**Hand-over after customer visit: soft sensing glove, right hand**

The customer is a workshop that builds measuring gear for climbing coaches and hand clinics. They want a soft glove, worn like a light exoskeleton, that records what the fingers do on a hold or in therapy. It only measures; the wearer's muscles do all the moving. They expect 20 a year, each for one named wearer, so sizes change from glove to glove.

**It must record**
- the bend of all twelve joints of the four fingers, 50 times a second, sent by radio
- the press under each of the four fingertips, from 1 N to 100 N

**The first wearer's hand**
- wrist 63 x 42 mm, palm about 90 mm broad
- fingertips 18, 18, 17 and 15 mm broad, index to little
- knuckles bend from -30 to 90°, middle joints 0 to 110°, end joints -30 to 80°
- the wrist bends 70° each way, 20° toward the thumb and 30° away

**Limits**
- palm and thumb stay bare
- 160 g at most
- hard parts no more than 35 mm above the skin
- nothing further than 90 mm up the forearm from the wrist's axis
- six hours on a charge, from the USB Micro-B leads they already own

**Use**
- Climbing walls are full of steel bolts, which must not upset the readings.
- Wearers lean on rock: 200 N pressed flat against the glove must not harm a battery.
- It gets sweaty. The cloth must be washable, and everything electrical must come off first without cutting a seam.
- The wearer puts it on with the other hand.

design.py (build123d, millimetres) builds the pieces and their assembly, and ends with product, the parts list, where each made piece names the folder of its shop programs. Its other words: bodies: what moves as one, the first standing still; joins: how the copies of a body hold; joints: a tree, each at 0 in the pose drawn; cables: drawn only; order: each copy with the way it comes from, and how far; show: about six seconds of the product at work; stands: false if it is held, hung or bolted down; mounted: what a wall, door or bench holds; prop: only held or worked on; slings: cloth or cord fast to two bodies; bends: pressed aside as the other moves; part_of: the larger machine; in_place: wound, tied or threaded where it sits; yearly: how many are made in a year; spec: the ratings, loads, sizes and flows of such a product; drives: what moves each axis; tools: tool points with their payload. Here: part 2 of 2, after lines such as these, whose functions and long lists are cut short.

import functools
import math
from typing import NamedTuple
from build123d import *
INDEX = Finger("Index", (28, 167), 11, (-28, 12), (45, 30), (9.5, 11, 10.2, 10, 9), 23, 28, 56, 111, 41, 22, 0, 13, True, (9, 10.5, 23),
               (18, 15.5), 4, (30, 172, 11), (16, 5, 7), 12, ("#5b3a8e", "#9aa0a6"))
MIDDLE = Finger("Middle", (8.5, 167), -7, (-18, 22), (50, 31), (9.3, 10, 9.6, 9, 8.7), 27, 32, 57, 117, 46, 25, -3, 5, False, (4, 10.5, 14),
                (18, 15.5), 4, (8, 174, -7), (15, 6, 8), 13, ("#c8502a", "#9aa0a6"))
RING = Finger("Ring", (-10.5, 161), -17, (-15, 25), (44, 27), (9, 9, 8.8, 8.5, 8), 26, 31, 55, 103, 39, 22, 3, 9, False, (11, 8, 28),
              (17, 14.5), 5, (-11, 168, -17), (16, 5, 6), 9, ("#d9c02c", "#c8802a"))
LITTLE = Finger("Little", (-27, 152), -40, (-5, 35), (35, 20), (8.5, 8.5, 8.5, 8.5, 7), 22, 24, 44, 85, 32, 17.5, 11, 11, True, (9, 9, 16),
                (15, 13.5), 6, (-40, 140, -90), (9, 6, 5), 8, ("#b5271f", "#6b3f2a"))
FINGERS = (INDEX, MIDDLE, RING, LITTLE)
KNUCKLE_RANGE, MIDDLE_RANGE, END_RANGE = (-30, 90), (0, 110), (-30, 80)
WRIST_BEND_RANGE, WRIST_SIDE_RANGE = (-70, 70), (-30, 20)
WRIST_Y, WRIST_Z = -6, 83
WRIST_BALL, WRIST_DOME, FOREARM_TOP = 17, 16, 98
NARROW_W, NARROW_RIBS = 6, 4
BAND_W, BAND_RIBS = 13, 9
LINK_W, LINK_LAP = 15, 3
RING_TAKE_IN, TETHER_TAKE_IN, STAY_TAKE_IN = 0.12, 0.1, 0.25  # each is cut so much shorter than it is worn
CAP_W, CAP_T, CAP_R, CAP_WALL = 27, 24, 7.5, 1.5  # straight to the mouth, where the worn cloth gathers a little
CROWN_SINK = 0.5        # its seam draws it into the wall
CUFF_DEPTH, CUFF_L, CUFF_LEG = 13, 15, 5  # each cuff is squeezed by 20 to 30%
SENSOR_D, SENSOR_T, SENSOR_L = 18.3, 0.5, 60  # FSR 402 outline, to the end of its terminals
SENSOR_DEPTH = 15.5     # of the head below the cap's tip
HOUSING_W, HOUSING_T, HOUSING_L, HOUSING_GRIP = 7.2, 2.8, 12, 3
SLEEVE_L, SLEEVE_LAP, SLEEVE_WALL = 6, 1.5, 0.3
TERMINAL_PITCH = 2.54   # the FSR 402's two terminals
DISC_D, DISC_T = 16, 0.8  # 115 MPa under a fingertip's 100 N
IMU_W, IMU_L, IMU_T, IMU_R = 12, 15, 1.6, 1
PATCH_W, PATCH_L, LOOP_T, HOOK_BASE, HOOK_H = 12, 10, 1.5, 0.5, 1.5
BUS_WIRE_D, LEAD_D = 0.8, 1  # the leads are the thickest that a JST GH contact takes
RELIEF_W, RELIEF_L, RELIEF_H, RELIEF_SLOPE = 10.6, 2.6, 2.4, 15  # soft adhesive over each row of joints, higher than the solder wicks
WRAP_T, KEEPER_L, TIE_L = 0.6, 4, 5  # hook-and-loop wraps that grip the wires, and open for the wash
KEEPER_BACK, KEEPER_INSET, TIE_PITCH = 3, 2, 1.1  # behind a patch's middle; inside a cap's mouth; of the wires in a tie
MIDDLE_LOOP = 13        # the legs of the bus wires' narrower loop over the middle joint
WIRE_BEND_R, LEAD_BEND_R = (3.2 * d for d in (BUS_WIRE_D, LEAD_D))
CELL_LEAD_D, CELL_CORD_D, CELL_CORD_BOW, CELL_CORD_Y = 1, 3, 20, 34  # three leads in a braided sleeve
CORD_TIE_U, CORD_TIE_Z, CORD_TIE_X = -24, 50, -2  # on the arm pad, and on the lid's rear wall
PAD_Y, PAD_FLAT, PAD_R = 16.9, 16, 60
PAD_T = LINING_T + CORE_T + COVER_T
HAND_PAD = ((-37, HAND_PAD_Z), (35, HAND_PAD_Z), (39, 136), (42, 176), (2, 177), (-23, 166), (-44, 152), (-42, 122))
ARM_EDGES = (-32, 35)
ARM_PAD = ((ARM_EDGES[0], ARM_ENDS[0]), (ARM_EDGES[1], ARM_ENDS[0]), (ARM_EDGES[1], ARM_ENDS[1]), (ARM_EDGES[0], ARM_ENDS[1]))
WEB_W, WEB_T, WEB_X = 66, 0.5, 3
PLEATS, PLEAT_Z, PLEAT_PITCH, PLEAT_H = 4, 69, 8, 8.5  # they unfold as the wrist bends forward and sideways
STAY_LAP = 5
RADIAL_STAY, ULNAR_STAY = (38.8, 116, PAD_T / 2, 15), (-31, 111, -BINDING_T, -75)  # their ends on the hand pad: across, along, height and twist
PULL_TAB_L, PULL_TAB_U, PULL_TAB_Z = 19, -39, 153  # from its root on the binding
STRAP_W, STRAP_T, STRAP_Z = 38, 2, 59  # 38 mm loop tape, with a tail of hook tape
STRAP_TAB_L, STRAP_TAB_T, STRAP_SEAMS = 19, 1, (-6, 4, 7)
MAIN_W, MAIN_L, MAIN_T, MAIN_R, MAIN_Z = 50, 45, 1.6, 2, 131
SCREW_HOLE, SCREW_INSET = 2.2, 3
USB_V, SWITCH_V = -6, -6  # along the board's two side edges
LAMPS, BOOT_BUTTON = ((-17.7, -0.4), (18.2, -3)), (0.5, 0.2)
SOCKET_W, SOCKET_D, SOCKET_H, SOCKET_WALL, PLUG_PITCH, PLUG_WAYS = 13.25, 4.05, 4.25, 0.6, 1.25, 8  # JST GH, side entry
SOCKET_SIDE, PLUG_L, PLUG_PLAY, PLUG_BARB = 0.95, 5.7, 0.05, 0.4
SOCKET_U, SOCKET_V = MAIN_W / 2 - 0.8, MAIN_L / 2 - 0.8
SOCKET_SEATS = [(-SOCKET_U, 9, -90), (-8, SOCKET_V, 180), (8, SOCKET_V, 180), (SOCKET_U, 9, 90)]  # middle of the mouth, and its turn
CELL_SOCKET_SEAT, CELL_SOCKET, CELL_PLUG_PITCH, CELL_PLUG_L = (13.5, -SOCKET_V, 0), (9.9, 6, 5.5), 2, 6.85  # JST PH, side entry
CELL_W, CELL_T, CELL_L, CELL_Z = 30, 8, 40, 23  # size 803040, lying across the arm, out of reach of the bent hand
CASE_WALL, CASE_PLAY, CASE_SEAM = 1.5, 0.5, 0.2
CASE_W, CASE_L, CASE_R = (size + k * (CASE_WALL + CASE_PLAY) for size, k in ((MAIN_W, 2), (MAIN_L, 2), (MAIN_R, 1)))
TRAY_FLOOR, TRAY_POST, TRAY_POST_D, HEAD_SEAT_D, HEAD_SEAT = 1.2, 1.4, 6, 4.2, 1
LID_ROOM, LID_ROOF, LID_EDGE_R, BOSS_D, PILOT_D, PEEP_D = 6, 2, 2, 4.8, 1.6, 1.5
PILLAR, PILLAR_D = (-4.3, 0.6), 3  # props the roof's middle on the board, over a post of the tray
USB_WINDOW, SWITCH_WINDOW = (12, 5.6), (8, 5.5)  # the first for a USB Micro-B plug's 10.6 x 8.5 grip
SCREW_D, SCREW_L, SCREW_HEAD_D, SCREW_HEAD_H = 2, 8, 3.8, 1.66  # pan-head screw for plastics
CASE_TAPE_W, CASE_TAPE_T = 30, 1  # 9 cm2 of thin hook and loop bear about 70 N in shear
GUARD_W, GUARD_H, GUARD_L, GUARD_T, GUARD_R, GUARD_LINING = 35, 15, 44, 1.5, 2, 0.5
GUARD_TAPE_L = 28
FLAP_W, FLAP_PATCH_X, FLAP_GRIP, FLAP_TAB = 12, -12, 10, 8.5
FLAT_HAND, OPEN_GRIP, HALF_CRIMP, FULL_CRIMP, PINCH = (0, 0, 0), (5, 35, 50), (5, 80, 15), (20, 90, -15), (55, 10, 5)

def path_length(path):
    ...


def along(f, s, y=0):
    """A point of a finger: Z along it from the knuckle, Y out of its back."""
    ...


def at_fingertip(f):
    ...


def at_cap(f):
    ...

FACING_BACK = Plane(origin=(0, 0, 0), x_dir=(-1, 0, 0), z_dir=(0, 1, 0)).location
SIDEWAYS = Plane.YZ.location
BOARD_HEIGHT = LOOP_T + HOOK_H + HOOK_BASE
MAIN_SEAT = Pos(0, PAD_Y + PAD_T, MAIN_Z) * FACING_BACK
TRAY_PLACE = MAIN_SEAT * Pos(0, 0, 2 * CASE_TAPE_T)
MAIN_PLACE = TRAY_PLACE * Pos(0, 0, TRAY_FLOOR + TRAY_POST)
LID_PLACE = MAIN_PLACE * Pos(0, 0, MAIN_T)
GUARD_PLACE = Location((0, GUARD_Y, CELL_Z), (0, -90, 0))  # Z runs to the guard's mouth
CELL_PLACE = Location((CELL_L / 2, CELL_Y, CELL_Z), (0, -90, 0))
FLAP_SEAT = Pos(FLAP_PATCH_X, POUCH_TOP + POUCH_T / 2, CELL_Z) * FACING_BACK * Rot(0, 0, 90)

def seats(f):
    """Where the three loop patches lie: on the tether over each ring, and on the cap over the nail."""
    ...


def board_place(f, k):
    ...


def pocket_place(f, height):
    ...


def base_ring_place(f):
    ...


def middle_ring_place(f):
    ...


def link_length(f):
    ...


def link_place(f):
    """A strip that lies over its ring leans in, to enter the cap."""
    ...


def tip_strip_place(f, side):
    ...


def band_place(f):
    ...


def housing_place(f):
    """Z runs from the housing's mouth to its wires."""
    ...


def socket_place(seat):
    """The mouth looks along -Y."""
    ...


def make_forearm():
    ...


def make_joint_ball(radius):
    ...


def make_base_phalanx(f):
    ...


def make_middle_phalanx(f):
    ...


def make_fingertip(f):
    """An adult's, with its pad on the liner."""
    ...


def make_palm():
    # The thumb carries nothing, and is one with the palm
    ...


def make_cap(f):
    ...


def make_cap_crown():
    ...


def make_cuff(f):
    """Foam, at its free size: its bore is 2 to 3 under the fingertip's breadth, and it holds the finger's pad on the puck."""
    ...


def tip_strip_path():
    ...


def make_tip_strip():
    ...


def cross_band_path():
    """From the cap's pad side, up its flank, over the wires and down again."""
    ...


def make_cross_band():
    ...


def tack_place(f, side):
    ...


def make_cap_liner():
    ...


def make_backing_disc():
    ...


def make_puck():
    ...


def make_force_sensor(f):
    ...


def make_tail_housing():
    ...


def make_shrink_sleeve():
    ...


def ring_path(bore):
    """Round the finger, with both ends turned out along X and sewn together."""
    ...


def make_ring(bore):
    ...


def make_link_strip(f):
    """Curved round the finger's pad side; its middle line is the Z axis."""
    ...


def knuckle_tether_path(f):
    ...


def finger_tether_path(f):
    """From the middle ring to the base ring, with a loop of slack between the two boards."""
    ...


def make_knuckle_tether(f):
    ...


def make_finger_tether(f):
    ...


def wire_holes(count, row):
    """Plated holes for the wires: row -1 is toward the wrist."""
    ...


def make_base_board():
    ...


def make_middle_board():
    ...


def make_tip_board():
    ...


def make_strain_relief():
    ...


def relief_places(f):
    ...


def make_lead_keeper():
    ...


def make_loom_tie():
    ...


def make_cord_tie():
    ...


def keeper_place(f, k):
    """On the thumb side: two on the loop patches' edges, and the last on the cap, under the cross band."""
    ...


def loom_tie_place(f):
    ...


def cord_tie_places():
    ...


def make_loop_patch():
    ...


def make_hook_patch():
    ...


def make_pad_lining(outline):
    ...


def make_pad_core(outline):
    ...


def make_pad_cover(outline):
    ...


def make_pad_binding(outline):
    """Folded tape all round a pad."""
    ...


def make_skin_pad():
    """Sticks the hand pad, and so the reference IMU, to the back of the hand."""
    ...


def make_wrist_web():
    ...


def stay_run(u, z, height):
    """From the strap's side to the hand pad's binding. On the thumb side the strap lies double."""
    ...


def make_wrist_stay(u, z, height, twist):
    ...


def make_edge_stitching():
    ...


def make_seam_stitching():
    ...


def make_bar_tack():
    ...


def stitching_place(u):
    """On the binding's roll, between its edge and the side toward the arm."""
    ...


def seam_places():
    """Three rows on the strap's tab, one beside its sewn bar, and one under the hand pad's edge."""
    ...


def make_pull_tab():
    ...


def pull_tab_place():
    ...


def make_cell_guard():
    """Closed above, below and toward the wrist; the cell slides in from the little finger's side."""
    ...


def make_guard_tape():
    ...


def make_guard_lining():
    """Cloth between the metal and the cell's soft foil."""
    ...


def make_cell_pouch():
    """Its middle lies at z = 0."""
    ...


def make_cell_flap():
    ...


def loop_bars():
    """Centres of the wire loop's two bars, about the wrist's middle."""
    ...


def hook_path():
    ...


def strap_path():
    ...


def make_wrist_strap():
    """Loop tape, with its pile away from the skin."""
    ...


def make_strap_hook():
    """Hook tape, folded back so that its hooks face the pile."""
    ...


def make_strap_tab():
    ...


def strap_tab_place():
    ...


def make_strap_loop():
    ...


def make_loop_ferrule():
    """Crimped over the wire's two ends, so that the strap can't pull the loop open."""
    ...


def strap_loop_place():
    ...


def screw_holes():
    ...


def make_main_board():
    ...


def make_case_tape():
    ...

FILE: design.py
def make_board_tray():
    """Its rim locates the board, and its posts keep the clipped leads off the floor."""
    seat = TRAY_FLOOR + TRAY_POST
    with BuildPart() as tray:
        with BuildSketch():
            RectangleRounded(CASE_W, CASE_L, CASE_R)
        extrude(amount=seat + MAIN_T - CASE_SEAM)
        chamfer(tray.faces().sort_by(Axis.Z)[0].edges(), CASE_PLAY)
        with BuildSketch(Plane.XY.offset(TRAY_FLOOR)):
            RectangleRounded(CASE_W - 2 * CASE_WALL, CASE_L - 2 * CASE_WALL, CASE_R - CASE_WALL)
            with Locations((CASE_W / 2, USB_V)):
                Rectangle(4 * CASE_WALL, USB_WINDOW[0])
        extrude(amount=seat + MAIN_T, mode=Mode.SUBTRACT)
        with BuildSketch(Plane.XY.offset(TRAY_FLOOR)):
            with Locations(*screw_holes()):
                Circle(TRAY_POST_D / 2)
            with Locations(PILLAR):
                Circle(PILLAR_D / 2)
        extrude(amount=TRAY_POST)
        with Locations(Plane.XY.reverse()), Locations(*screw_holes()):
            CounterBoreHole(SCREW_HOLE / 2 + 0.1, HEAD_SEAT_D / 2, HEAD_SEAT)
    return tray.part


def make_board_lid():
    """It stands on the board's face; plugs, USB socket and switch lie recessed in its windows."""
    windows = [*((seat, SOCKET_W - SOCKET_SIDE, SOCKET_H) for seat in SOCKET_SEATS), (CELL_SOCKET_SEAT, CELL_SOCKET[0] - SOCKET_SIDE, CELL_SOCKET[2]),
               ((SOCKET_U, USB_V, 90), *USB_WINDOW), ((-SOCKET_U, SWITCH_V, -90), *SWITCH_WINDOW)]
    with BuildPart() as lid:
        with BuildSketch():
            RectangleRounded(CASE_W, CASE_L, CASE_R)
        extrude(amount=LID_ROOM + LID_ROOF)
        fillet(lid.faces().sort_by(Axis.Z)[-1].edges(), LID_EDGE_R)
        with BuildSketch():
            RectangleRounded(CASE_W - 2 * CASE_WALL, CASE_L - 2 * CASE_WALL, CASE_R - CASE_WALL)
            with Locations(*screw_holes()):
                Circle(BOSS_D / 2, mode=Mode.SUBTRACT)
            with Locations(PILLAR):
                Circle(PILLAR_D / 2, mode=Mode.SUBTRACT)
            with Locations(*screw_holes()):
                Circle(PILOT_D / 2)
        extrude(amount=LID_ROOM, mode=Mode.SUBTRACT)
        for (u, v, turn), width, height in windows:
            with Locations(Pos(u, v, 0) * Rot(0, 0, turn)):
                Box(width, 2 * CASE_WALL, height, align=(Align.CENTER, Align.MAX, Align.MIN), mode=Mode.SUBTRACT)
        with BuildSketch(Plane.XY.offset(LID_ROOM)):
            with Locations(*LAMPS, BOOT_BUTTON):
                Circle(PEEP_D / 2)
        extrude(amount=LID_ROOF, mode=Mode.SUBTRACT)
    return lid.part


def make_case_screw():
    with BuildPart() as screw:
        with BuildSketch(Plane.XZ):
            Polygon((0, -SCREW_L), (0.2, -SCREW_L), (SCREW_D / 2, 1.6 - SCREW_L), (SCREW_D / 2, 0), (SCREW_HEAD_D / 2, 0), (SCREW_HEAD_D / 2, 0.96),
                    (1.3, SCREW_HEAD_H), (0, SCREW_HEAD_H), align=None)
        revolve(axis=Axis.Z)
    return screw.part


def socket(w, d, h):
    """A shroud with a window in its roof for the plug's latch."""
    with BuildPart() as shroud:
        Box(w, d, h, align=(Align.CENTER, Align.MIN, Align.MIN))
        with Locations((0, 0, h / 2)):
            Box(w - 2 * SOCKET_SIDE, d - SOCKET_WALL, h - 2 * SOCKET_WALL, align=(Align.CENTER, Align.MIN, Align.CENTER), mode=Mode.SUBTRACT)
        with Locations((0, d / 2, h)):
            Box(w / 3, d / 3, h, mode=Mode.SUBTRACT)
    return shroud.part


def plug(w, d, h, length, ways, pitch):
    """It sits home in the socket of those sizes, with its latch in the window."""
    nose, roof = d - SOCKET_WALL, h - SOCKET_WALL - PLUG_PLAY
    with BuildPart() as housing:
        with Locations((0, nose, h / 2)):
            Box(w - 2 * (SOCKET_SIDE + PLUG_PLAY), length, h - 2 * (SOCKET_WALL + PLUG_PLAY), align=(Align.CENTER, Align.MAX, Align.CENTER))
        with BuildSketch(Plane.YZ):
            Polygon((d / 3 + PLUG_PLAY, roof), (2 * d / 3 - PLUG_PLAY, roof), (d / 3 + PLUG_PLAY, roof + PLUG_BARB), align=None)
        extrude(amount=w / 6 - PLUG_PLAY, both=True)
        with BuildSketch(Plane.XZ.offset(length - nose)):
            with Locations((0, h / 2)), GridLocations(pitch, 0, ways, 1):
                Rectangle(LEAD_D + 0.05, LEAD_D + 0.2)
        extrude(amount=-1.5, mode=Mode.SUBTRACT)
    return housing.part


def make_finger_socket():
    return socket(SOCKET_W, SOCKET_D, SOCKET_H)


def make_finger_plug():
    return plug(SOCKET_W, SOCKET_D, SOCKET_H, PLUG_L, PLUG_WAYS, PLUG_PITCH)


def make_cell_socket():
    return socket(*CELL_SOCKET)


def make_cell_plug():
    return plug(*CELL_SOCKET, CELL_PLUG_L, 3, CELL_PLUG_PITCH)


def make_cell():
    with BuildPart() as cell:
        with BuildSketch():
            RectangleRounded(CELL_W, CELL_T, 1.5)
        extrude(amount=CELL_L)
    return cell.part


if __name__ == "__main__":
    tip_strip, cross_band, cap_crown, cap_liner = make_tip_strip(), make_cross_band(), make_cap_crown(), make_cap_liner()
    backing_disc, puck, tail_housing, shrink_sleeve = make_backing_disc(), make_puck(), make_tail_housing(), make_shrink_sleeve()
    base_board, middle_board, tip_board = make_base_board(), make_middle_board(), make_tip_board()
    loop_patch, hook_patch, strain_relief, lead_keeper = make_loop_patch(), make_hook_patch(), make_strain_relief(), make_lead_keeper()
    finger_socket, finger_plug, case_screw, loom_tie, cord_tie = make_finger_socket(), make_finger_plug(), make_case_screw(), make_loom_tie(), make_cord_tie()
    edge_stitching, seam_stitching, bar_tack = make_edge_stitching(), make_seam_stitching(), make_bar_tack()
    patch_seats = [*(seat for f in FINGERS for seat in seats(f)), FLAP_SEAT]
    assembly = Compound(children=[
        Pos() * make_forearm(),  # Forearm-1
        Pos(0, WRIST_Y, WRIST_Z) * make_joint_ball(WRIST_BALL),  # Wrist-1
        Pos() * make_palm(),  # Palm-1
        along(INDEX, 0) * make_joint_ball(INDEX.girth[0]),  # Index knuckle-1
        along(MIDDLE, 0) * make_joint_ball(MIDDLE.girth[0]),  # Middle knuckle-1
        along(RING, 0) * make_joint_ball(RING.girth[0]),  # Ring knuckle-1
        along(LITTLE, 0) * make_joint_ball(LITTLE.girth[0]),  # Little knuckle-1
        along(INDEX, 0) * make_base_phalanx(INDEX),  # Index base phalanx-1
        along(MIDDLE, 0) * make_base_phalanx(MIDDLE),  # Middle base phalanx-1
        along(RING, 0) * make_base_phalanx(RING),  # Ring base phalanx-1
        along(LITTLE, 0) * make_base_phalanx(LITTLE),  # Little base phalanx-1
        along(INDEX, INDEX.bones[0]) * make_middle_phalanx(INDEX),  # Index middle phalanx-1
        along(MIDDLE, MIDDLE.bones[0]) * make_middle_phalanx(MIDDLE),  # Middle middle phalanx-1
        along(RING, RING.bones[0]) * make_middle_phalanx(RING),  # Ring middle phalanx-1
        along(LITTLE, LITTLE.bones[0]) * make_middle_phalanx(LITTLE),  # Little middle phalanx-1
        at_fingertip(INDEX) * make_fingertip(INDEX),  # Index fingertip-1
        at_fingertip(MIDDLE) * make_fingertip(MIDDLE),  # Middle fingertip-1
        at_fingertip(RING) * make_fingertip(RING),  # Ring fingertip-1
        at_fingertip(LITTLE) * make_fingertip(LITTLE),  # Little fingertip-1
        Pos(0, WRIST_Y, STRAP_Z) * make_wrist_strap(),  # Wrist strap-1
        Pos(0, WRIST_Y, STRAP_Z) * make_strap_hook(),  # Strap hook-1
        strap_tab_place() * make_strap_tab(),  # Strap tab-1
        strap_loop_place() * make_strap_loop(),  # Strap loop-1
        Pos(0, WRIST_Y, STRAP_Z) * Pos(loop_bars()[1]) * make_loop_ferrule(),  # Loop ferrule-1
        Pos() * make_pad_lining(HAND_PAD),  # Hand pad lining-1
        Pos() * make_pad_core(HAND_PAD),  # Hand pad core-1
        Pos() * make_pad_cover(HAND_PAD),  # Hand pad cover-1
        Pos() * make_pad_binding(HAND_PAD),  # Hand pad binding-1
        Pos() * make_pad_lining(ARM_PAD),  # Arm pad lining-1
        Pos() * make_pad_core(ARM_PAD),  # Arm pad core-1
        Pos() * make_pad_cover(ARM_PAD),  # Arm pad cover-1
        Pos() * make_pad_binding(ARM_PAD),  # Arm pad binding-1
        Pos() * make_skin_pad(),  # Skin pad-1
        Pos(WEB_X, 0, 0) * SIDEWAYS * make_wrist_web(),  # Wrist web-1
        Pos() * make_wrist_stay(*RADIAL_STAY),  # Radial stay-1
        Pos() * make_wrist_stay(*ULNAR_STAY),  # Ulnar stay-1
        *[stitching_place(u) * edge_stitching for u in ARM_EDGES],  # Edge stitching
        *[place * seam_stitching for place in seam_places()],  # Seam stitching
        pull_tab_place() * make_pull_tab(),  # Pull tab-1
        Pos(0, PAD_Y + PAD_T, CELL_Z + GUARD_W / 2 - GUARD_R - GUARD_TAPE_L / 2) * FACING_BACK * make_guard_tape(),  # Guard tape-1
        GUARD_PLACE * make_cell_guard(),  # Cell guard-1
        GUARD_PLACE * make_guard_lining(),  # Guard lining-1
        Pos(0, 0, CELL_Z) * make_cell_pouch(),  # Cell pouch-1
        Pos(0, 0, CELL_Z) * make_cell_flap(),  # Cell flap-1
        CELL_PLACE * make_cell(),  # Cell-1
        *[place * cord_tie for place in cord_tie_places()],  # Cord tie
        MAIN_SEAT * make_case_tape(),  # Case loop-1
        MAIN_SEAT * Pos(0, 0, CASE_TAPE_T) * make_case_tape(),  # Case hook-1
        TRAY_PLACE * make_board_tray(),  # Board tray-1
        MAIN_PLACE * make_main_board(),  # Main board-1
        LID_PLACE * make_board_lid(),  # Board lid-1
        *[TRAY_PLACE * Pos(u, v, HEAD_SEAT) * Rot(180, 0, 0) * case_screw for u, v in screw_holes()],  # Case screw
        *[loom_tie_place(f) * loom_tie for f in FINGERS],  # Loom tie
        *[socket_place(seat) * finger_socket for seat in SOCKET_SEATS],  # Finger socket
        *[socket_place(seat) * finger_plug for seat in SOCKET_SEATS],  # Finger plug
        socket_place(CELL_SOCKET_SEAT) * make_cell_socket(),  # Cell socket-1
        socket_place(CELL_SOCKET_SEAT) * make_cell_plug(),  # Cell plug-1
        base_ring_place(INDEX) * make_ring(2 * INDEX.girth[1]),  # Index base ring-1
        base_ring_place(MIDDLE) * make_ring(2 * MIDDLE.girth[1]),  # Middle base ring-1
        base_ring_place(RING) * make_ring(2 * RING.girth[1]),  # Ring base ring-1
        base_ring_place(LITTLE) * make_ring(2 * LITTLE.girth[1]),  # Little base ring-1
        middle_ring_place(INDEX) * make_ring(2 * INDEX.girth[3]),  # Index middle ring-1
        middle_ring_place(MIDDLE) * make_ring(2 * MIDDLE.girth[3]),  # Middle middle ring-1
        middle_ring_place(RING) * make_ring(2 * RING.girth[3]),  # Ring middle ring-1
        middle_ring_place(LITTLE) * make_ring(2 * LITTLE.girth[3]),  # Little middle ring-1
        link_place(INDEX) * make_link_strip(INDEX),  # Index link strip-1
        link_place(MIDDLE) * make_link_strip(MIDDLE),  # Middle link strip-1
        link_place(RING) * make_link_strip(RING),  # Ring link strip-1
        link_place(LITTLE) * make_link_strip(LITTLE),  # Little link strip-1
        along(INDEX, 0) * SIDEWAYS * make_knuckle_tether(INDEX),  # Index knuckle tether-1
        along(MIDDLE, 0) * SIDEWAYS * make_knuckle_tether(MIDDLE),  # Middle knuckle tether-1
        along(RING, 0) * SIDEWAYS * make_knuckle_tether(RING),  # Ring knuckle tether-1
        along(LITTLE, 0) * SIDEWAYS * make_knuckle_tether(LITTLE),  # Little knuckle tether-1

        along(INDEX, 0) * SIDEWAYS * make_finger_tether(INDEX),  # Index finger tether-1
        along(MIDDLE, 0) * SIDEWAYS * make_finger_tether(MIDDLE),  # Middle finger tether-1
        along(RING, 0) * SIDEWAYS * make_finger_tether(RING),  # Ring finger tether-1
        along(LITTLE, 0) * SIDEWAYS * make_finger_tether(LITTLE),  # Little finger tether-1
        at_cap(INDEX) * make_cap(INDEX),  # Index cap-1
        at_cap(MIDDLE) * make_cap(MIDDLE),  # Middle cap-1
        at_cap(RING) * make_cap(RING),  # Ring cap-1
        at_cap(LITTLE) * make_cap(LITTLE),  # Little cap-1
        *[at_cap(f) * Pos(0, 0, -CROWN_SINK) * cap_crown for f in FINGERS],  # Cap crown
        at_cap(INDEX) * Pos(0, 0, -CUFF_DEPTH - CUFF_L / 2) * make_cuff(INDEX),  # Index cuff-1
        at_cap(MIDDLE) * Pos(0, 0, -CUFF_DEPTH - CUFF_L / 2) * make_cuff(MIDDLE),  # Middle cuff-1
        at_cap(RING) * Pos(0, 0, -CUFF_DEPTH - CUFF_L / 2) * make_cuff(RING),  # Ring cuff-1
        at_cap(LITTLE) * Pos(0, 0, -CUFF_DEPTH - CUFF_L / 2) * make_cuff(LITTLE),  # Little cuff-1
        at_cap(INDEX) * SIDEWAYS * make_force_sensor(INDEX),  # Index force sensor-1
        at_cap(MIDDLE) * SIDEWAYS * make_force_sensor(MIDDLE),  # Middle force sensor-1
        at_cap(RING) * SIDEWAYS * make_force_sensor(RING),  # Ring force sensor-1
        at_cap(LITTLE) * SIDEWAYS * make_force_sensor(LITTLE),  # Little force sensor-1
        *[pocket_place(f, 0) * backing_disc for f in FINGERS],  # Backing disc
        *[pocket_place(f, DISC_T + SENSOR_T) * puck for f in FINGERS],  # Puck
        *[at_cap(f) * SIDEWAYS * cap_liner for f in FINGERS],  # Cap liner
        *[housing_place(f) * tail_housing for f in FINGERS],  # Tail housing
        *[housing_place(f) * Pos(0, 0, HOUSING_L - SLEEVE_LAP) * shrink_sleeve for f in FINGERS],  # Shrink sleeve
        *[tip_strip_place(f, side) * tip_strip for f in FINGERS for side in (-1, 1)],  # Tip strip
        *[band_place(f) * cross_band for f in FINGERS],  # Cross band
        *[tack_place(f, side) * bar_tack for f in FINGERS for side in (-1, 1)],  # Bar tack
        *[seat * loop_patch for seat in patch_seats],  # Loop patch
        *[seat * Pos(0, 0, LOOP_T) * hook_patch for seat in patch_seats],  # Hook patch
        *[board_place(f, 0) * base_board for f in FINGERS],  # Base board
        *[board_place(f, 1) * middle_board for f in FINGERS],  # Middle board
        *[board_place(f, 2) * tip_board for f in FINGERS],  # Tip board
        *[place * strain_relief for f in FINGERS for place in relief_places(f)],  # Strain relief
        *[keeper_place(f, k) * lead_keeper for f in FINGERS for k in range(3)],  # Lead keeper
    ])


# ---------------------------------------------------------------- product

HAND_PARTS = ["Forearm", "Wrist", "Palm", *(f"{f.name} {part}" for f in FINGERS for part in ("knuckle", "base phalanx", "middle phalanx", "fingertip"))]
ELASTIC, GRIP_CLOTH, THREAD, YELLOW, ORANGE = "#1d1d1f fabric", "#141415 fabric", "#2c2c2e fabric", "#c9b81f fabric", "#e8792b"
STRAP_TAPE = f"sew-on hook-and-loop tape {STRAP_W} mm from the reel: loop side cut {path_length(strap_path()):.0f} long, hook side {path_length(hook_path()):.0f}"
CASE_TAPE = f"hook-and-loop square {CASE_TAPE_W} x {CASE_TAPE_W}"


def made(name, material, finish, folder=None, **more):
    return {name: {"folder": folder or name.lower().replace(" ", "_"), "material": material, "finish": finish, **more}}


def cloth(name, finish, folder=None):
    return made(name, "fabric", finish, folder, flexible=True)


def bought(name, what, material, finish, **more):
    return {name: {"bought": what, "material": material, "finish": finish, **more}}


def elastic(name, width, length, kind="braided"):
    """It is cut to that relaxed length, and drawn as it is worn."""
    return bought(name, f"{kind} polyester elastic {width} mm from the reel, cut {length:.0f} long for the {name.lower()}", "fabric", ELASTIC, flexible=True)


def stay(name, end):
    worn = stay_run(*end[:3]).length
    return elastic(name, NARROW_W, worn - STAY_TAKE_IN * (worn - 2 * STAY_LAP), "knitted")


def link(f, part):
    return f"{f.name.lower()} {part}"


def copies(f):
    """The names of one finger's copies."""
    n = FINGERS.index(f)
    own = ("knuckle", "base phalanx", "middle phalanx", "fingertip", "base ring", "middle ring", "link strip", "knuckle tether", "finger tether", "cap", "cuff", "force sensor")
    shared = ("Backing disc", "Puck", "Cap crown", "Cap liner", "Tail housing", "Shrink sleeve", "Cross band", "Loom tie")
    each = lambda name, count: [f"{name}-{count * n + k + 1}" for k in range(count)]
    beads = each("Strain relief", 5)
    return {**{part: f"{f.name} {part}-1" for part in own}, **{part.lower(): f"{part}-{n + 1}" for part in shared},
            "strips": each("Tip strip", 2), "tacks": each("Bar tack", 2), "boards": [f"{part} board-{n + 1}" for part in ("Base", "Middle", "Tip")],
            "loops": each("Loop patch", 3), "hooks": each("Hook patch", 3), "keepers": each("Lead keeper", 3), "reliefs": [beads[:2], beads[2:4], beads[4:]]}


def finger_pieces(f):
    ring = lambda name, r: elastic(f"{f.name} {name}", NARROW_W, path_length(ring_path(2 * r)) - RING_TAKE_IN * 2 * math.pi * r)
    return {**cloth(f"{f.name} cap", GRIP_CLOTH), **made(f"{f.name} cuff", "foam", "black foam", f"cuff_{f.cuff}"),
            **ring("base ring", f.girth[1]), **ring("middle ring", f.girth[3]), **elastic(f"{f.name} link strip", LINK_W, link_length(f), "knitted"),
            **elastic(f"{f.name} knuckle tether", NARROW_W, (1 - TETHER_TAKE_IN) * path_length(knuckle_tether_path(f)), "knitted"),
            **elastic(f"{f.name} finger tether", NARROW_W, path_length(finger_tether_path(f)), "knitted"),
            **bought(f"{f.name} force sensor", f"force-sensing resistor FSR UX 402, 0.5 to 150 N, tail curved for the {f.name.lower()} finger",
                     "PET", "#d8d4bf plastic", flexible=True, grams=0.4)}


def finger_bodies(f):
    c = copies(f)
    unit = lambda k: [c["loops"][k], c["hooks"][k], c["boards"][k], *c["reliefs"][k], c["keepers"][k]]
    tip = ("fingertip", "cap", "cap crown", "cuff", "force sensor", "backing disc", "puck", "cap liner", "tail housing", "shrink sleeve", "cross band")
    return {link(f, "knuckle"): [c["knuckle"]],
            link(f, "base"): [c["base phalanx"], c["base ring"], c["finger tether"], *unit(0)],
            link(f, "middle"): [c["middle phalanx"], c["middle ring"], c["link strip"], *unit(1)],
            link(f, "tip"): [*(c[part] for part in tip), *c["strips"], *c["tacks"], *unit(2)]}


def finger_joins(f):
    c = copies(f)
    sewn = [("knuckle tether", "base ring"), ("finger tether", "base ring"), ("finger tether", "middle ring"),
            ("link strip", "middle ring"), ("link strip", "cap"), ("cap crown", "cap"), ("cap liner", "cap"), ("cross band", "cap")]
    return [*([c[a], c[b], "sew"] for a, b in sewn), [c["knuckle tether"], "Hand pad lining-1", "sew"], [c["loom tie"], "Hand pad binding-1", "sew"],
            *([strip, c["cap"], "sew"] for strip in c["strips"]), *([tack, c["cross band"], "sew"] for tack in c["tacks"]),
            *([patch, c[seat], "sew"] for patch, seat in zip(c["loops"], ("finger tether", "finger tether", "cap"))),
            *([hook, board, "glue"] for hook, board in zip(c["hooks"], c["boards"])),
            *([bead, board, "glue"] for beads, board in zip(c["reliefs"], c["boards"]) for bead in beads),
            *([keeper, seat, "sew"] for keeper, seat in zip(c["keepers"], (*c["loops"][:2], c["cap"]))),
            # Stretch fits: the rings are cut under the finger's girth, and the foam cuff is bored under its tip
            [c["base ring"], c["base phalanx"], "clamp"], [c["middle ring"], c["middle phalanx"], "clamp"], [c["cuff"], c["fingertip"], "clamp"], [c["cuff"], c["cap"], "glue"],
            # A spot of peelable cement keeps the sensor in its pocket; it draws out at the tip, and its leads unplug from the housing
            [c["backing disc"], c["cap"], "glue"],
            [c["backing disc"], c["force sensor"], "glue"], [c["puck"], c["force sensor"], "glue"], [c["tail housing"], c["force sensor"], "crimp"],
            [c["shrink sleeve"], c["tail housing"], "crimp"]]  # shrunk on with hot air


def finger_slings(f):
    c = copies(f)
    return [[c["knuckle tether"], "hand", link(f, "base")], [c["finger tether"], link(f, "base"), link(f, "middle")], [c["link strip"], link(f, "middle"), link(f, "tip")]]


def finger_bends(f):
    """Flesh and cloth that are pressed aside as the finger bends."""
    c = copies(f)
    return [[c["base phalanx"], c["link strip"]], [c["base phalanx"], c["middle ring"]], [c["cross band"], c["boards"][1]], [c["cross band"], c["reliefs"][1][1]],
            ["Hand pad binding-1", c["boards"][0]], [c["middle phalanx"], c["cap"]], *([c[part], c["middle phalanx"]] for part in ("cap liner", "force sensor"))]


def spot(place, at=(0, 0, 0)):
    return [round(v, 3) for v in (place * Pos(*at)).position]


def way(place, toward):
    return [round(v, 5) for v in ((place * Pos(*toward)).position - place.position).normalized()]


def hinge(name, on, moves, place, axis, span):
    return {"name": name, "type": "hinge", "on": on, "moves": moves, "at": spot(place), "axis": way(place, axis), "range": list(span), "hosted": True, "holds_by": "hand"}


def finger_joints(f):
    """A finger spreads through its whole range once its neighbours are bent out of its way."""
    n = FINGERS.index(f)
    aside = {link(other, "MCP"): 70 for other in FINGERS[max(n - 1, 0):n + 2] if other is not f}
    return [{**hinge(link(f, "spread"), "hand", link(f, "knuckle"), along(f, 0), (0, 1, 0), f.spread), "after": aside},
            hinge(link(f, "MCP"), link(f, "knuckle"), link(f, "base"), along(f, 0), (1, 0, 0), KNUCKLE_RANGE),
            hinge(link(f, "PIP"), link(f, "base"), link(f, "middle"), along(f, f.bones[0]), (1, 0, 0), MIDDLE_RANGE),
            hinge(link(f, "DIP"), link(f, "middle"), link(f, "tip"), along(f, sum(f.bones)), (1, 0, 0), END_RANGE)]


def via(body, place, at, toward):
    return [body, spot(place, at), way(place, toward)]


def wire(d, colour, *through):
    return {"d": d, "finish": f"{colour} plastic", "through": list(through)}


def over_pad(f, n):
    """The wire for way n of a finger's plug, through the tie that takes every pull off the plug. Wires that meet a side socket from ahead turn in beside the case."""
    seat, tie, middle = SOCKET_SEATS[FINGERS.index(f)], loom_tie_place(f), (PLUG_WAYS - 1) / 2
    place, x, back = socket_place(seat), (n - middle) * PLUG_PITCH, SOCKET_D - SOCKET_WALL - PLUG_L
    tied = [via("hand", tie, ((middle - n) * TIE_PITCH, y, 0), (0, -1, 0)) for y in (TIE_L / 2, -TIE_L / 2)]
    reach = SOCKET_W / 2 + 1
    turn = [via("hand", place, (-reach, back - 1 - (reach + x), SOCKET_H / 2), (1, 0, -0.2))] if seat[2] == -90 else []
    return [*tied, *turn, via("hand", place, (x, back - 1, SOCKET_H / 2), (0, 1, 0)), via("hand", place, (x, back + 1.5, SOCKET_H / 2), (0, 1, 0))]


def slack_loop(f, body, start, end, legs, radius):
    """Two legs and a half circle, off the finger's back between two of a wire's points. A narrow one leans toward the wrist."""
    a, b, back = Vector(start[1]), Vector(end[1]), Vector(way(along(f, 0), (0, 0, -1)))
    run = Vector(b.X - a.X, 0, b.Z - a.Z)
    run += back * max(0, 2 * radius - run.dot(back))
    shoulder = Pos(a.X, max(a.Y, b.Y) + legs, a.Z)
    return [start, via(body, shoulder, (0, 0, 0), (0, 1, 0)), via(body, shoulder, (run.X / 2, run.length / 2, run.Z / 2), tuple(run)), via(body, shoulder, tuple(run), (0, -1, 0)), end]


def over_knuckle(f, n, start):
    """One free loop, which a closed fist draws nearly flat."""
    end = via("hand", loom_tie_place(f), (((PLUG_WAYS - 1) / 2 - n) * TIE_PITCH, TIE_L / 2 + LEAD_BEND_R, LEAD_BEND_R), (0, 0, -1))
    return [*slack_loop(f, "hand", start, end, f.loops[0], LEAD_BEND_R), *over_pad(f, n)]


def bus_wires(f):
    """Supply and I2C, soldered from board to board: silicone flex wire of 0.05 mm strands."""
    base, middle, tip = (link(f, part) for part in ("base", "middle", "tip"))
    first, second, third = (board_place(f, k) * Pos(0, 0, IMU_T) for k in range(3))
    up, down, back = (0, 0, 1), (0, 0, -1), (0, -1, 0)
    rise = lambda body, place, x, y: [via(body, place, (x, y, z), up) for z in (0, RELIEF_H)]
    land = lambda body, place, x, y: [via(body, place, (x, y, z), down) for z in (RELIEF_H, 0)]
    under_band, edge = RELIEF_H + WIRE_BEND_R, f.tip_board - f.cap_length
    wires = []
    for x, y in wire_holes(4, 1):
        out, (bead, joint) = via(tip, third, (x, edge - WIRE_BEND_R, under_band + WIRE_BEND_R), up), land(middle, second, x, y)
        wires.append([*rise(tip, third, x, -y), *(via(tip, third, (x, v, under_band), back) for v in (-y - WIRE_BEND_R, edge)),
                      *slack_loop(f, middle, out, bead, f.end_loop, WIRE_BEND_R), joint])
        start, end = rise(middle, second, x, -y), land(base, first, x, y)
        wires.append([start[0], *slack_loop(f, base, start[1], end[0], MIDDLE_LOOP, WIRE_BEND_R), end[1]])
    for n, (x, y) in enumerate(wire_holes(6, -1)):
        joint, bead = rise(base, first, x, y)
        wires.append([joint, *over_knuckle(f, 5 - n, bead)])
    return [wire(BUS_WIRE_D, ORANGE, *through) for through in wires]


def sensor_leads(f):
    """From the tail housing to the plug. Each link grips them, and each joint has its own loop, so nothing pulls on the sensor's tail."""
    bodies = [link(f, part) for part in ("base", "middle", "tip")]
    housing, reach = housing_place(f), KEEPER_L / 2 + LEAD_BEND_R
    leads = []
    for n, colour in enumerate(f.lead_colours):
        side = (n - 0.5) * LEAD_D
        ends = [((n - 0.5) * TERMINAL_PITCH, HOUSING_GRIP), ((n - 0.5) * TERMINAL_PITCH, HOUSING_L), (side, HOUSING_L + SLEEVE_L - SLEEVE_LAP)]
        at = lambda k, y, z, toward: via(bodies[k], keeper_place(f, k), (-side, y, z), toward)
        kept = lambda k: [at(k, y, 0, (0, -1, 0)) for y in (KEEPER_L / 2, -KEEPER_L / 2)]
        leave = lambda k: at(k, -reach, LEAD_BEND_R, (0, 0, 1))
        through = [*(via(bodies[2], housing, (out, 0, z), (0, 0, 1)) for out, z in ends), at(2, reach + 2 * LEAD_D, BOARD_HEIGHT + LEAD_D, (-0.5, -1, -1.4)), *kept(2)]
        for k in (1, 0):
            through += [*slack_loop(f, bodies[k], leave(k + 1), at(k, reach, LEAD_BEND_R, (0, 0, -1)), f.loops[k + 1], LEAD_BEND_R), *kept(k)]
        leads.append(wire(LEAD_D, colour, *through, *over_knuckle(f, 6 + n, leave(0))))
    return leads


def cell_cord(x=0, z=0):
    """From the tie on the arm pad to the tie on the lid, in one flat bow over the wrist; x and z lie across the sleeve."""
    first, last = cord_tie_places()
    over = lambda body, at, lean: via(body, Pos(*at) * FACING_BACK * Rot(0, 0, lean), (x, 0, z), (0, 1, 0))
    tied = lambda body, place: [via(body, place, (x, y, z), (0, 1, 0)) for y in (-TIE_L / 2, TIE_L / 2)]
    return [*tied("forearm", first), over("forearm", (CORD_TIE_U / 4, CELL_CORD_Y, PLEAT_Z), 85), over("wrist", (CELL_CORD_BOW + CORD_TIE_X + 4 * CELL_CORD_D, CELL_CORD_Y, WRIST_Z + 2 * CELL_CORD_D), 0),
            *tied("hand", last)]


def cell_leads():
    """Plus, thermistor and minus, and their sleeve."""
    plug_place, back = socket_place(CELL_SOCKET_SEAT), CELL_SOCKET[1] - SOCKET_WALL - CELL_PLUG_L
    end = CELL_PLACE * Pos((CELL_W + FLAP_W) / 4, 0, CELL_L)
    leads = []
    for k, colour in ((-1, "#c0281e"), (0, "#e8e8e8"), (1, "#151515")):
        x = k * CELL_PLUG_PITCH
        leads.append(wire(CELL_LEAD_D, colour, via("forearm", end, (-x, 0, 0), (0, 0, 1)), via("forearm", end, (-x, 0, (GUARD_L - CELL_L) / 2), (0, 0, 1)),
                          via("forearm", end, (3 * CELL_PLUG_PITCH, -1, 3 * CELL_PLUG_PITCH + 1 + k), (1, -0.3, 0)), *cell_cord(k * 0.6, 0.6 - abs(k)),
                          via("hand", plug_place, (x - LEAD_BEND_R, back - LEAD_BEND_R - (k + 1) * CELL_LEAD_D / 4, CELL_SOCKET[2] / 2 - k * CELL_LEAD_D / 2), (1, 0, 0)),
                          via("hand", plug_place, (x, back, CELL_SOCKET[2] / 2), (0, 1, 0)), via("hand", plug_place, (x, back + 1.5, CELL_SOCKET[2] / 2), (0, 1, 0))))
    return [*leads, {"d": CELL_CORD_D, "finish": ELASTIC, "through": cell_cord()}]


def put(names, toward, travel=20, place=Location()):
    return {"put": names, "from": way(place, toward), "travel": travel}


def wound(*names):
    # Tape that is stretched or laid round its place and sewn there
    return {"put": list(names), "in_place": "wound"}


def stitched(*names):
    return {"put": list(names), "in_place": "threaded"}


def finger_sewing(f):
    """Every seam is sewn while the cap is empty."""
    c, cap = copies(f), at_cap(f)
    inner = [wound(c["link strip"]), wound(c["middle ring"])]
    return [wound(c["base ring"]), *(inner if f.link_under else inner[::-1]),
            {"group": link(f, "cap"), "steps": [{"put": [c["cap"]]}, put([c["cap liner"]], (0, 0, 1), f.cap_length, cap), put([c["loops"][2], c["keepers"][2]], (0, 1, 0)),
                                                wound(c["cross band"]), stitched(*c["tacks"]), put([c["cap crown"]], (0, 0, 1), 20, cap), wound(*c["strips"]),
                                                put([c["cuff"]], (0, 0, -1), f.cap_length, cap)]},
            put(["@" + link(f, "cap")], (0, 0, 1), f.cap_length + 5, cap),
            put([c["knuckle tether"]], (0, 1, 0)), put([c["finger tether"]], (0, 1, 0)), put(c["loops"][:2], (0, 1, 0)), put(c["keepers"][:2], (0, 1, 0))]


def finger_wiring(f):
    """The tip board slides under the cross band, and the sensor into its pocket while the elastic tip strips are held apart."""
    c, cap = copies(f), at_cap(f)
    board = lambda k: {"group": link(f, f"board {k + 1}"), "steps": [{"put": [c["boards"][k]]}, put([c["hooks"][k]], (0, -1, 0)), {"put": c["reliefs"][k], "in_place": "poured"}]}
    return [*(step for k in (0, 1) for step in (board(k), put(["@" + link(f, f"board {k + 1}")], (0, 1, 0)))), board(2), put(["@" + link(f, "board 3")], (0, 0, 1), f.cap_length, cap),
            {"group": link(f, "sensor"), "steps": [{"put": [c["force sensor"]]}, put([c["backing disc"]], (0, -1, 0)), put([c["puck"]], (0, 1, 0), 5),
                                                   put([c["tail housing"]], (0, 0, 1), HOUSING_GRIP + 1, housing_place(f)),
                                                   put([c["shrink sleeve"]], (0, 0, 1), SLEEVE_LAP + 1, housing_place(f))]},
            put(["@" + link(f, "sensor")], (0, 0, 1), f.cap_length, cap)]


def move(seconds, grips, spreads=(0, 0, 0, 0), bend=0, side=0):
    """One grip and one spread for each finger, and the wrist."""
    fingers = {link(f, joint): angle for f, grip, spread in zip(FINGERS, grips, spreads) for joint, angle in zip(("MCP", "PIP", "DIP", "spread"), (*grip, spread))}
    return {"move": {**fingers, "wrist bend": bend, "wrist side": side}, "seconds": seconds}


SOCKETS, PLUGS = ([f"Finger {part}-{n + 1}" for n in range(len(FINGERS))] for part in ("socket", "plug"))
PADS = ("Hand pad", "Arm pad")
STAYS, SCREWS = ["Radial stay-1", "Ulnar stay-1"], [f"Case screw-{n + 1}" for n in range(len(screw_holes()))]
*TAB_SEAMS, BAR_SEAM, HAND_SEAM = (f"Seam stitching-{n + 1}" for n in range(len(STRAP_SEAMS) + 2))
LOOM_TIES = [copies(f)["loom tie"] for f in FINGERS]
FLAP_LOOP, FLAP_HOOK = (f"{side} patch-{3 * len(FINGERS) + 1}" for side in ("Loop", "Hook"))


def pad_copies(pad):
    return [f"{pad} {layer}-1" for layer in ("lining", "core", "cover", "binding")]


def pad_pieces(pad):
    return {**cloth(f"{pad} lining", YELLOW), **made(f"{pad} core", "foam", "grey foam"), **cloth(f"{pad} cover", GRIP_CLOTH),
            **bought(f"{pad} binding", f"folded binding tape 18 mm, cut for the {pad.lower()}", "fabric", ELASTIC, flexible=True)}


def pad_joins(pad):
    lining, core, cover, binding = pad_copies(pad)
    return [[lining, core, "glue"], [core, cover, "glue"], [binding, lining, "sew"], [binding, cover, "sew"]]


def pad_order(pad, *last):
    lining, core, cover, binding = pad_copies(pad)
    return [{"group": pad, "steps": [{"put": [lining]}, put([core], (0, 1, 0)), put([cover], (0, 1, 0)), wound(binding), *last]}, put([f"@{pad}"], (0, 1, 0), 30)]


product = {
    "name": "Sensing glove",
    "yearly": 20,
    "part_of": "the wearer's right hand",
    "stands": False,
    "mounted": ["Forearm-1"],
    "pieces": {
        **{name: {"bought": "wearer's right hand", "prop": True, "material": "silicone", "finish": "#d6a585 rubber"} for name in HAND_PARTS},
        **{name: piece for f in FINGERS for name, piece in finger_pieces(f).items()},
        **{name: piece for pad in PADS for name, piece in pad_pieces(pad).items()},
        **elastic("Tip strip", NARROW_W, path_length(tip_strip_path())), **elastic("Cross band", BAND_W, path_length(cross_band_path())),
        **stay("Radial stay", RADIAL_STAY), **stay("Ulnar stay", ULNAR_STAY), **elastic("Pull tab", NARROW_W, PULL_TAB_L, "knitted"),
        **cloth("Cap crown", GRIP_CLOTH), **cloth("Cap liner", GRIP_CLOTH), **made("Backing disc", "stainless steel 304", "stainless steel"), **made("Puck", "rubber CR", "black rubber"),
        **made("Cell guard", "aluminium 6063-T6", "aluminium"), **cloth("Guard lining", GRIP_CLOTH), **cloth("Cell pouch", GRIP_CLOTH), **cloth("Cell flap", ELASTIC),
        **made("Base board", "FR4", "green"), **made("Middle board", "FR4", "green"), **made("Tip board", "FR4", "green"), **made("Main board", "FR4", "green"),
        **made("Board tray", "PA12", "#2a2a2c plastic"), **made("Board lid", "PA12", "#2a2a2c plastic"), "Case screw": {"bought": f"TAPPING {SCREW_D}x{SCREW_L}", "finish": "stainless steel"},
        **cloth("Wrist web", YELLOW), **cloth("Strap tab", "#262628 fabric"),
        **made("Strap loop", "stainless steel 304", "stainless steel"), **made("Loop ferrule", "stainless steel 304", "stainless steel"),
        **bought("Edge stitching", "yellow bonded polyester thread, ticket 8", "fabric", YELLOW),
        **bought("Seam stitching", "black bonded polyester thread, ticket 8", "fabric", THREAD), **bought("Bar tack", "black bonded polyester thread, ticket 20", "fabric", THREAD),
        **bought("Skin pad", "double-sided skin adhesive gel sheet 1 mm, reusable, cut to its pattern", "rubber", "clear"),
        **bought("Guard tape", "double-sided acrylic foam tape 0.6 mm", "foam", "grey foam"),
        **bought("Loop patch", "hook-and-loop square 12 x 10", "fabric", GRIP_CLOTH), **bought("Hook patch", "hook-and-loop square 12 x 10", "fabric", GRIP_CLOTH),
        **bought("Case loop", CASE_TAPE, "fabric", GRIP_CLOTH), **bought("Case hook", CASE_TAPE, "fabric", GRIP_CLOTH),
        **bought("Wrist strap", STRAP_TAPE, "fabric", ELASTIC, flexible=True), **bought("Strap hook", STRAP_TAPE, "fabric", ELASTIC, flexible=True),
        **bought("Strain relief", "strain relief of soft hot-melt adhesive", "rubber", "clear"),  # EVA, which closes round each wire
        **bought("Lead keeper", f"back-to-back hook-and-loop wrap {KEEPER_L} mm, for two leads", "fabric", ELASTIC),
        **bought("Loom tie", f"back-to-back hook-and-loop wrap {TIE_L} mm, for eight wires", "fabric", ELASTIC),
        **bought("Cord tie", f"back-to-back hook-and-loop wrap {TIE_L} mm, for one sleeve", "fabric", ELASTIC),
        **bought("Tail housing", "two-way clincher receptacle for film tails, 2.54 pitch, with the leads' two pins", "PP", "black plastic", grams=0.4),
        **bought("Shrink sleeve", "clear heat-shrink tube 8, 4 to 1", "LDPE", "clear", flexible=True),
        **bought("Finger socket", "socket JST SM08B-GHS-TB, 1 A", "PA6", "#e9e2cf plastic", grams=0.35),
        **bought("Finger plug", "plug JST GHR-08V-S with contacts, 1 A", "PA6", "white plastic", grams=0.25),
        **bought("Cell socket", "socket JST S3B-PH-SM4-TB, 2 A", "PA6", "#e9e2cf plastic", grams=0.5),
        **bought("Cell plug", "plug JST PHR-3 with contacts, 2 A", "PA6", "white plastic", grams=0.3),
        **bought("Cell", "lithium polymer cell 803040, 3.7 V 1000 mAh, with protection circuit and thermistor", "aluminium", "silver", grams=22),
    },
    "bodies": {
        "forearm": ["Forearm-1"],
        "wrist": ["Wrist-1"],
        "hand": ["Palm-1", *pad_copies("Hand pad"), "Skin pad-1", HAND_SEAM, *(copies(f)["knuckle tether"] for f in FINGERS), "Wrist web-1", *STAYS, "Pull tab-1", *LOOM_TIES,
                 "Cord tie-2", "Case loop-1", "Case hook-1", "Board tray-1", "Main board-1", "Board lid-1", *SCREWS, *SOCKETS, *PLUGS, "Cell socket-1", "Cell plug-1"],
        **{name: members for f in FINGERS for name, members in finger_bodies(f).items()},
    },
    "joins": [
        # The strap is drawn tight through its loop, and its hook tail closes on its pile; its other end is sewn round the ferrule
        ["Wrist strap-1", "Forearm-1", "clamp"],
        ["Loop ferrule-1", "Strap loop-1", "crimp"], ["Strap tab-1", "Wrist strap-1", "sew"], ["Strap tab-1", "Strap hook-1", "sew"], ["Arm pad lining-1", "Wrist strap-1", "sew"],
        *([seam, "Strap tab-1", "sew"] for seam in TAB_SEAMS), [BAR_SEAM, "Wrist strap-1", "sew"], [HAND_SEAM, "Hand pad binding-1", "sew"],
        *(join for pad in PADS for join in pad_joins(pad)), ["Pull tab-1", "Hand pad binding-1", "sew"],
        # Stays and tethers press the hand pad down, and the gel keeps it from sliding
        ["Skin pad-1", "Hand pad lining-1", "glue"], ["Skin pad-1", "Palm-1", "glue"],
        *([stay, end, "sew"] for stay in STAYS for end in ("Wrist strap-1", "Hand pad binding-1")),
        ["Wrist web-1", "Arm pad binding-1", "sew"], ["Wrist web-1", "Hand pad binding-1", "sew"],
        ["Edge stitching-1", "Arm pad binding-1", "sew"], ["Edge stitching-2", "Arm pad binding-1", "sew"],
        ["Guard tape-1", "Arm pad cover-1", "glue"], ["Cell guard-1", "Guard tape-1", "glue"], ["Guard lining-1", "Cell guard-1", "glue"],
        ["Cell pouch-1", "Arm pad binding-1", "sew"], ["Cell pouch-1", "Arm pad cover-1", "sew"],
        # One seam across the flap, on the lining's floor 1.5 inside the mouth, and none on the roof
        ["Cell flap-1", "Guard lining-1", "sew"], [FLAP_LOOP, "Cell pouch-1", "sew"], [FLAP_HOOK, "Cell flap-1", "sew"],
        ["Cord tie-1", "Arm pad cover-1", "sew"], ["Cord tie-2", "Board lid-1", "glue"],
        ["Case loop-1", "Hand pad cover-1", "sew"], ["Case hook-1", "Board tray-1", "glue"],
        *([socket_name, "Main board-1", "solder"] for socket_name in (*SOCKETS, "Cell socket-1")),
        *([plug_name, socket_name, "snap"] for plug_name, socket_name in zip(PLUGS, SOCKETS)),
        ["Cell plug-1", "Cell socket-1", "snap"],  # a friction lock that pulls out
        *(join for f in FINGERS for join in finger_joins(f)),
    ],
    "joints": [
        hinge("wrist side", "forearm", "wrist", Pos(0, WRIST_Y, WRIST_Z), (0, 1, 0), WRIST_SIDE_RANGE),
        hinge("wrist bend", "wrist", "hand", Pos(0, WRIST_Y, WRIST_Z), (1, 0, 0), WRIST_BEND_RANGE),
        *(joint for f in FINGERS for joint in finger_joints(f)),
    ],
    "drives": [],  # the wearer moves every axis
    "tools": [{"on": copies(f)["cap"], "at": spot(at_cap(f), (0, -CAP_T / 2, -SENSOR_DEPTH)), "payload_kg": 0} for f in FINGERS],  # the glove lifts nothing
    "slings": [*([name, "forearm", "hand"] for name in ("Wrist web-1", *STAYS)), *(sling for f in FINGERS for sling in finger_slings(f))],
    "bends": [*(pair for f in FINGERS for pair in finger_bends(f)), ["Wrist web-1", "Forearm-1"]],
    # Supply rails
    #   +5V   from the USB socket J5 through fuse F1, 0.5 A: charger U4 (0.2 A), and the load while it is plugged in; TVS array U6 guards the socket
    #   VBAT  from the 3.7 V cell by three leads to J6, through fuse F2, 0.5 A; the third, its thermistor, stops the charger
    #   +3V3  from regulator U5 behind switch SW1, 0.15 A: controller U1, multiplexer U2, 13 IMUs, 4 force dividers
    # Each finger has an eight-way plug, J1 to J4
    #   ways 2, 5: ground and +3V3 to the three boards in a chain, 4 mA
    #   ways 1, 6: I2C bus A, from the multiplexer to the base board's IMU
    #   ways 3, 4: I2C bus B, through the base board to the middle and tip boards' IMUs
    #   ways 7, 8: the two thick leads, from ground through the force sensor to the tap of a divider on +3V3, 1 mA at most
    #              an analogue input of U1 reads the tap in its 0 dB range, 0 to 0.75 V: 0.66 V unloaded, falling to about 0.15 V at 150 N
    # There is no motor, brake or fan, and so no stop circuit.
    "cables": [*(cable for f in FINGERS for cable in (*bus_wires(f), *sensor_leads(f))), *cell_leads()],
    "order": [
        {"put": [f"{name}-1" for name in HAND_PARTS]},
        # The loop's ends are sprung apart, the ferrule slides onto one and back over the other
        {"group": "buckle", "steps": [{"put": ["Strap loop-1"]}, {"put": ["Loop ferrule-1"], "in_place": "threaded"}]},
        put(["@buckle"], (0, -1, 0)), wound("Wrist strap-1"), wound("Strap hook-1"), put(["Strap tab-1"], (0, -1, 0)), stitched(*TAB_SEAMS, BAR_SEAM),
        *(step for f in FINGERS for step in finger_sewing(f)),
        *pad_order("Hand pad", stitched(HAND_SEAM), put(["Pull tab-1", "Case loop-1", *LOOM_TIES], (0, 1, 0)), put(["Skin pad-1"], (0, -1, 0))),
        *pad_order("Arm pad", stitched("Edge stitching-1", "Edge stitching-2"), put(["Cord tie-1"], (0, 1, 0))),
        put(["Wrist web-1"], (0, 1, 0)), wound(*STAYS),
        {"group": "guard", "steps": [{"put": ["Guard lining-1"]}, wound("Cell flap-1"), put(["Cell guard-1"], (1, 0, 0), GUARD_L + 5), put(["Guard tape-1"], (0, -1, 0))]},
        put(["@guard"], (0, 1, 0)), wound("Cell pouch-1"), put([FLAP_LOOP], (0, 0, 1)), put([FLAP_HOOK], (0, 0, 1)),
        # The sewing is done; all that follows comes off again for the wash
        *(step for f in FINGERS for step in finger_wiring(f)),
        {"group": "electronics", "steps": [{"put": ["Main board-1"]}, put([*SOCKETS, "Cell socket-1"], (0, 1, 0)),
                                           *(put([name], (0, -1, 0), 8, socket_place(seat)) for name, seat in zip(PLUGS, SOCKET_SEATS)),
                                           put(["Board tray-1"], (0, -1, 0)), put(["Board lid-1"], (0, 1, 0)), put(SCREWS, (0, -1, 0)),
                                           put(["Case hook-1"], (0, -1, 0)), put(["Cord tie-2"], (0, 0, -1))]},
        put(["@electronics"], (0, 1, 0)),
        put(["Cell-1"], (-1, 0, 0), GUARD_L + 5), {"put": ["Cell plug-1"], "path": [[0, 0, -CELL_PLUG_L - CASE_WALL], [0, 20, 0]]},
    ],

    "show": [move(0.8, [(-15, 0, 0)] * 4, (11, 5, -4, -5), bend=-10, side=-18), move(0.9, [OPEN_GRIP] * 4, (-7, 0, 1, 9), bend=-15, side=10),
             move(0.9, [HALF_CRIMP] * 3 + [OPEN_GRIP], (4, 4, -3, -2), bend=-25), move(0.7, [FULL_CRIMP] * 3 + [OPEN_GRIP], (11, 7, -5, -5), bend=-30),
             move(1, [PINCH] * 4, (10, 7, -3, -5), bend=20), move(0.9, [(10, 20, 10), (25, 30, 15), (45, 35, 20), (65, 60, 30)], (0, 0, 0, -5)), move(0.8, [FLAT_HAND] * 4)],
    "spec": {"grams": 130, "volts": 3.7, "run_hours": 6},
}
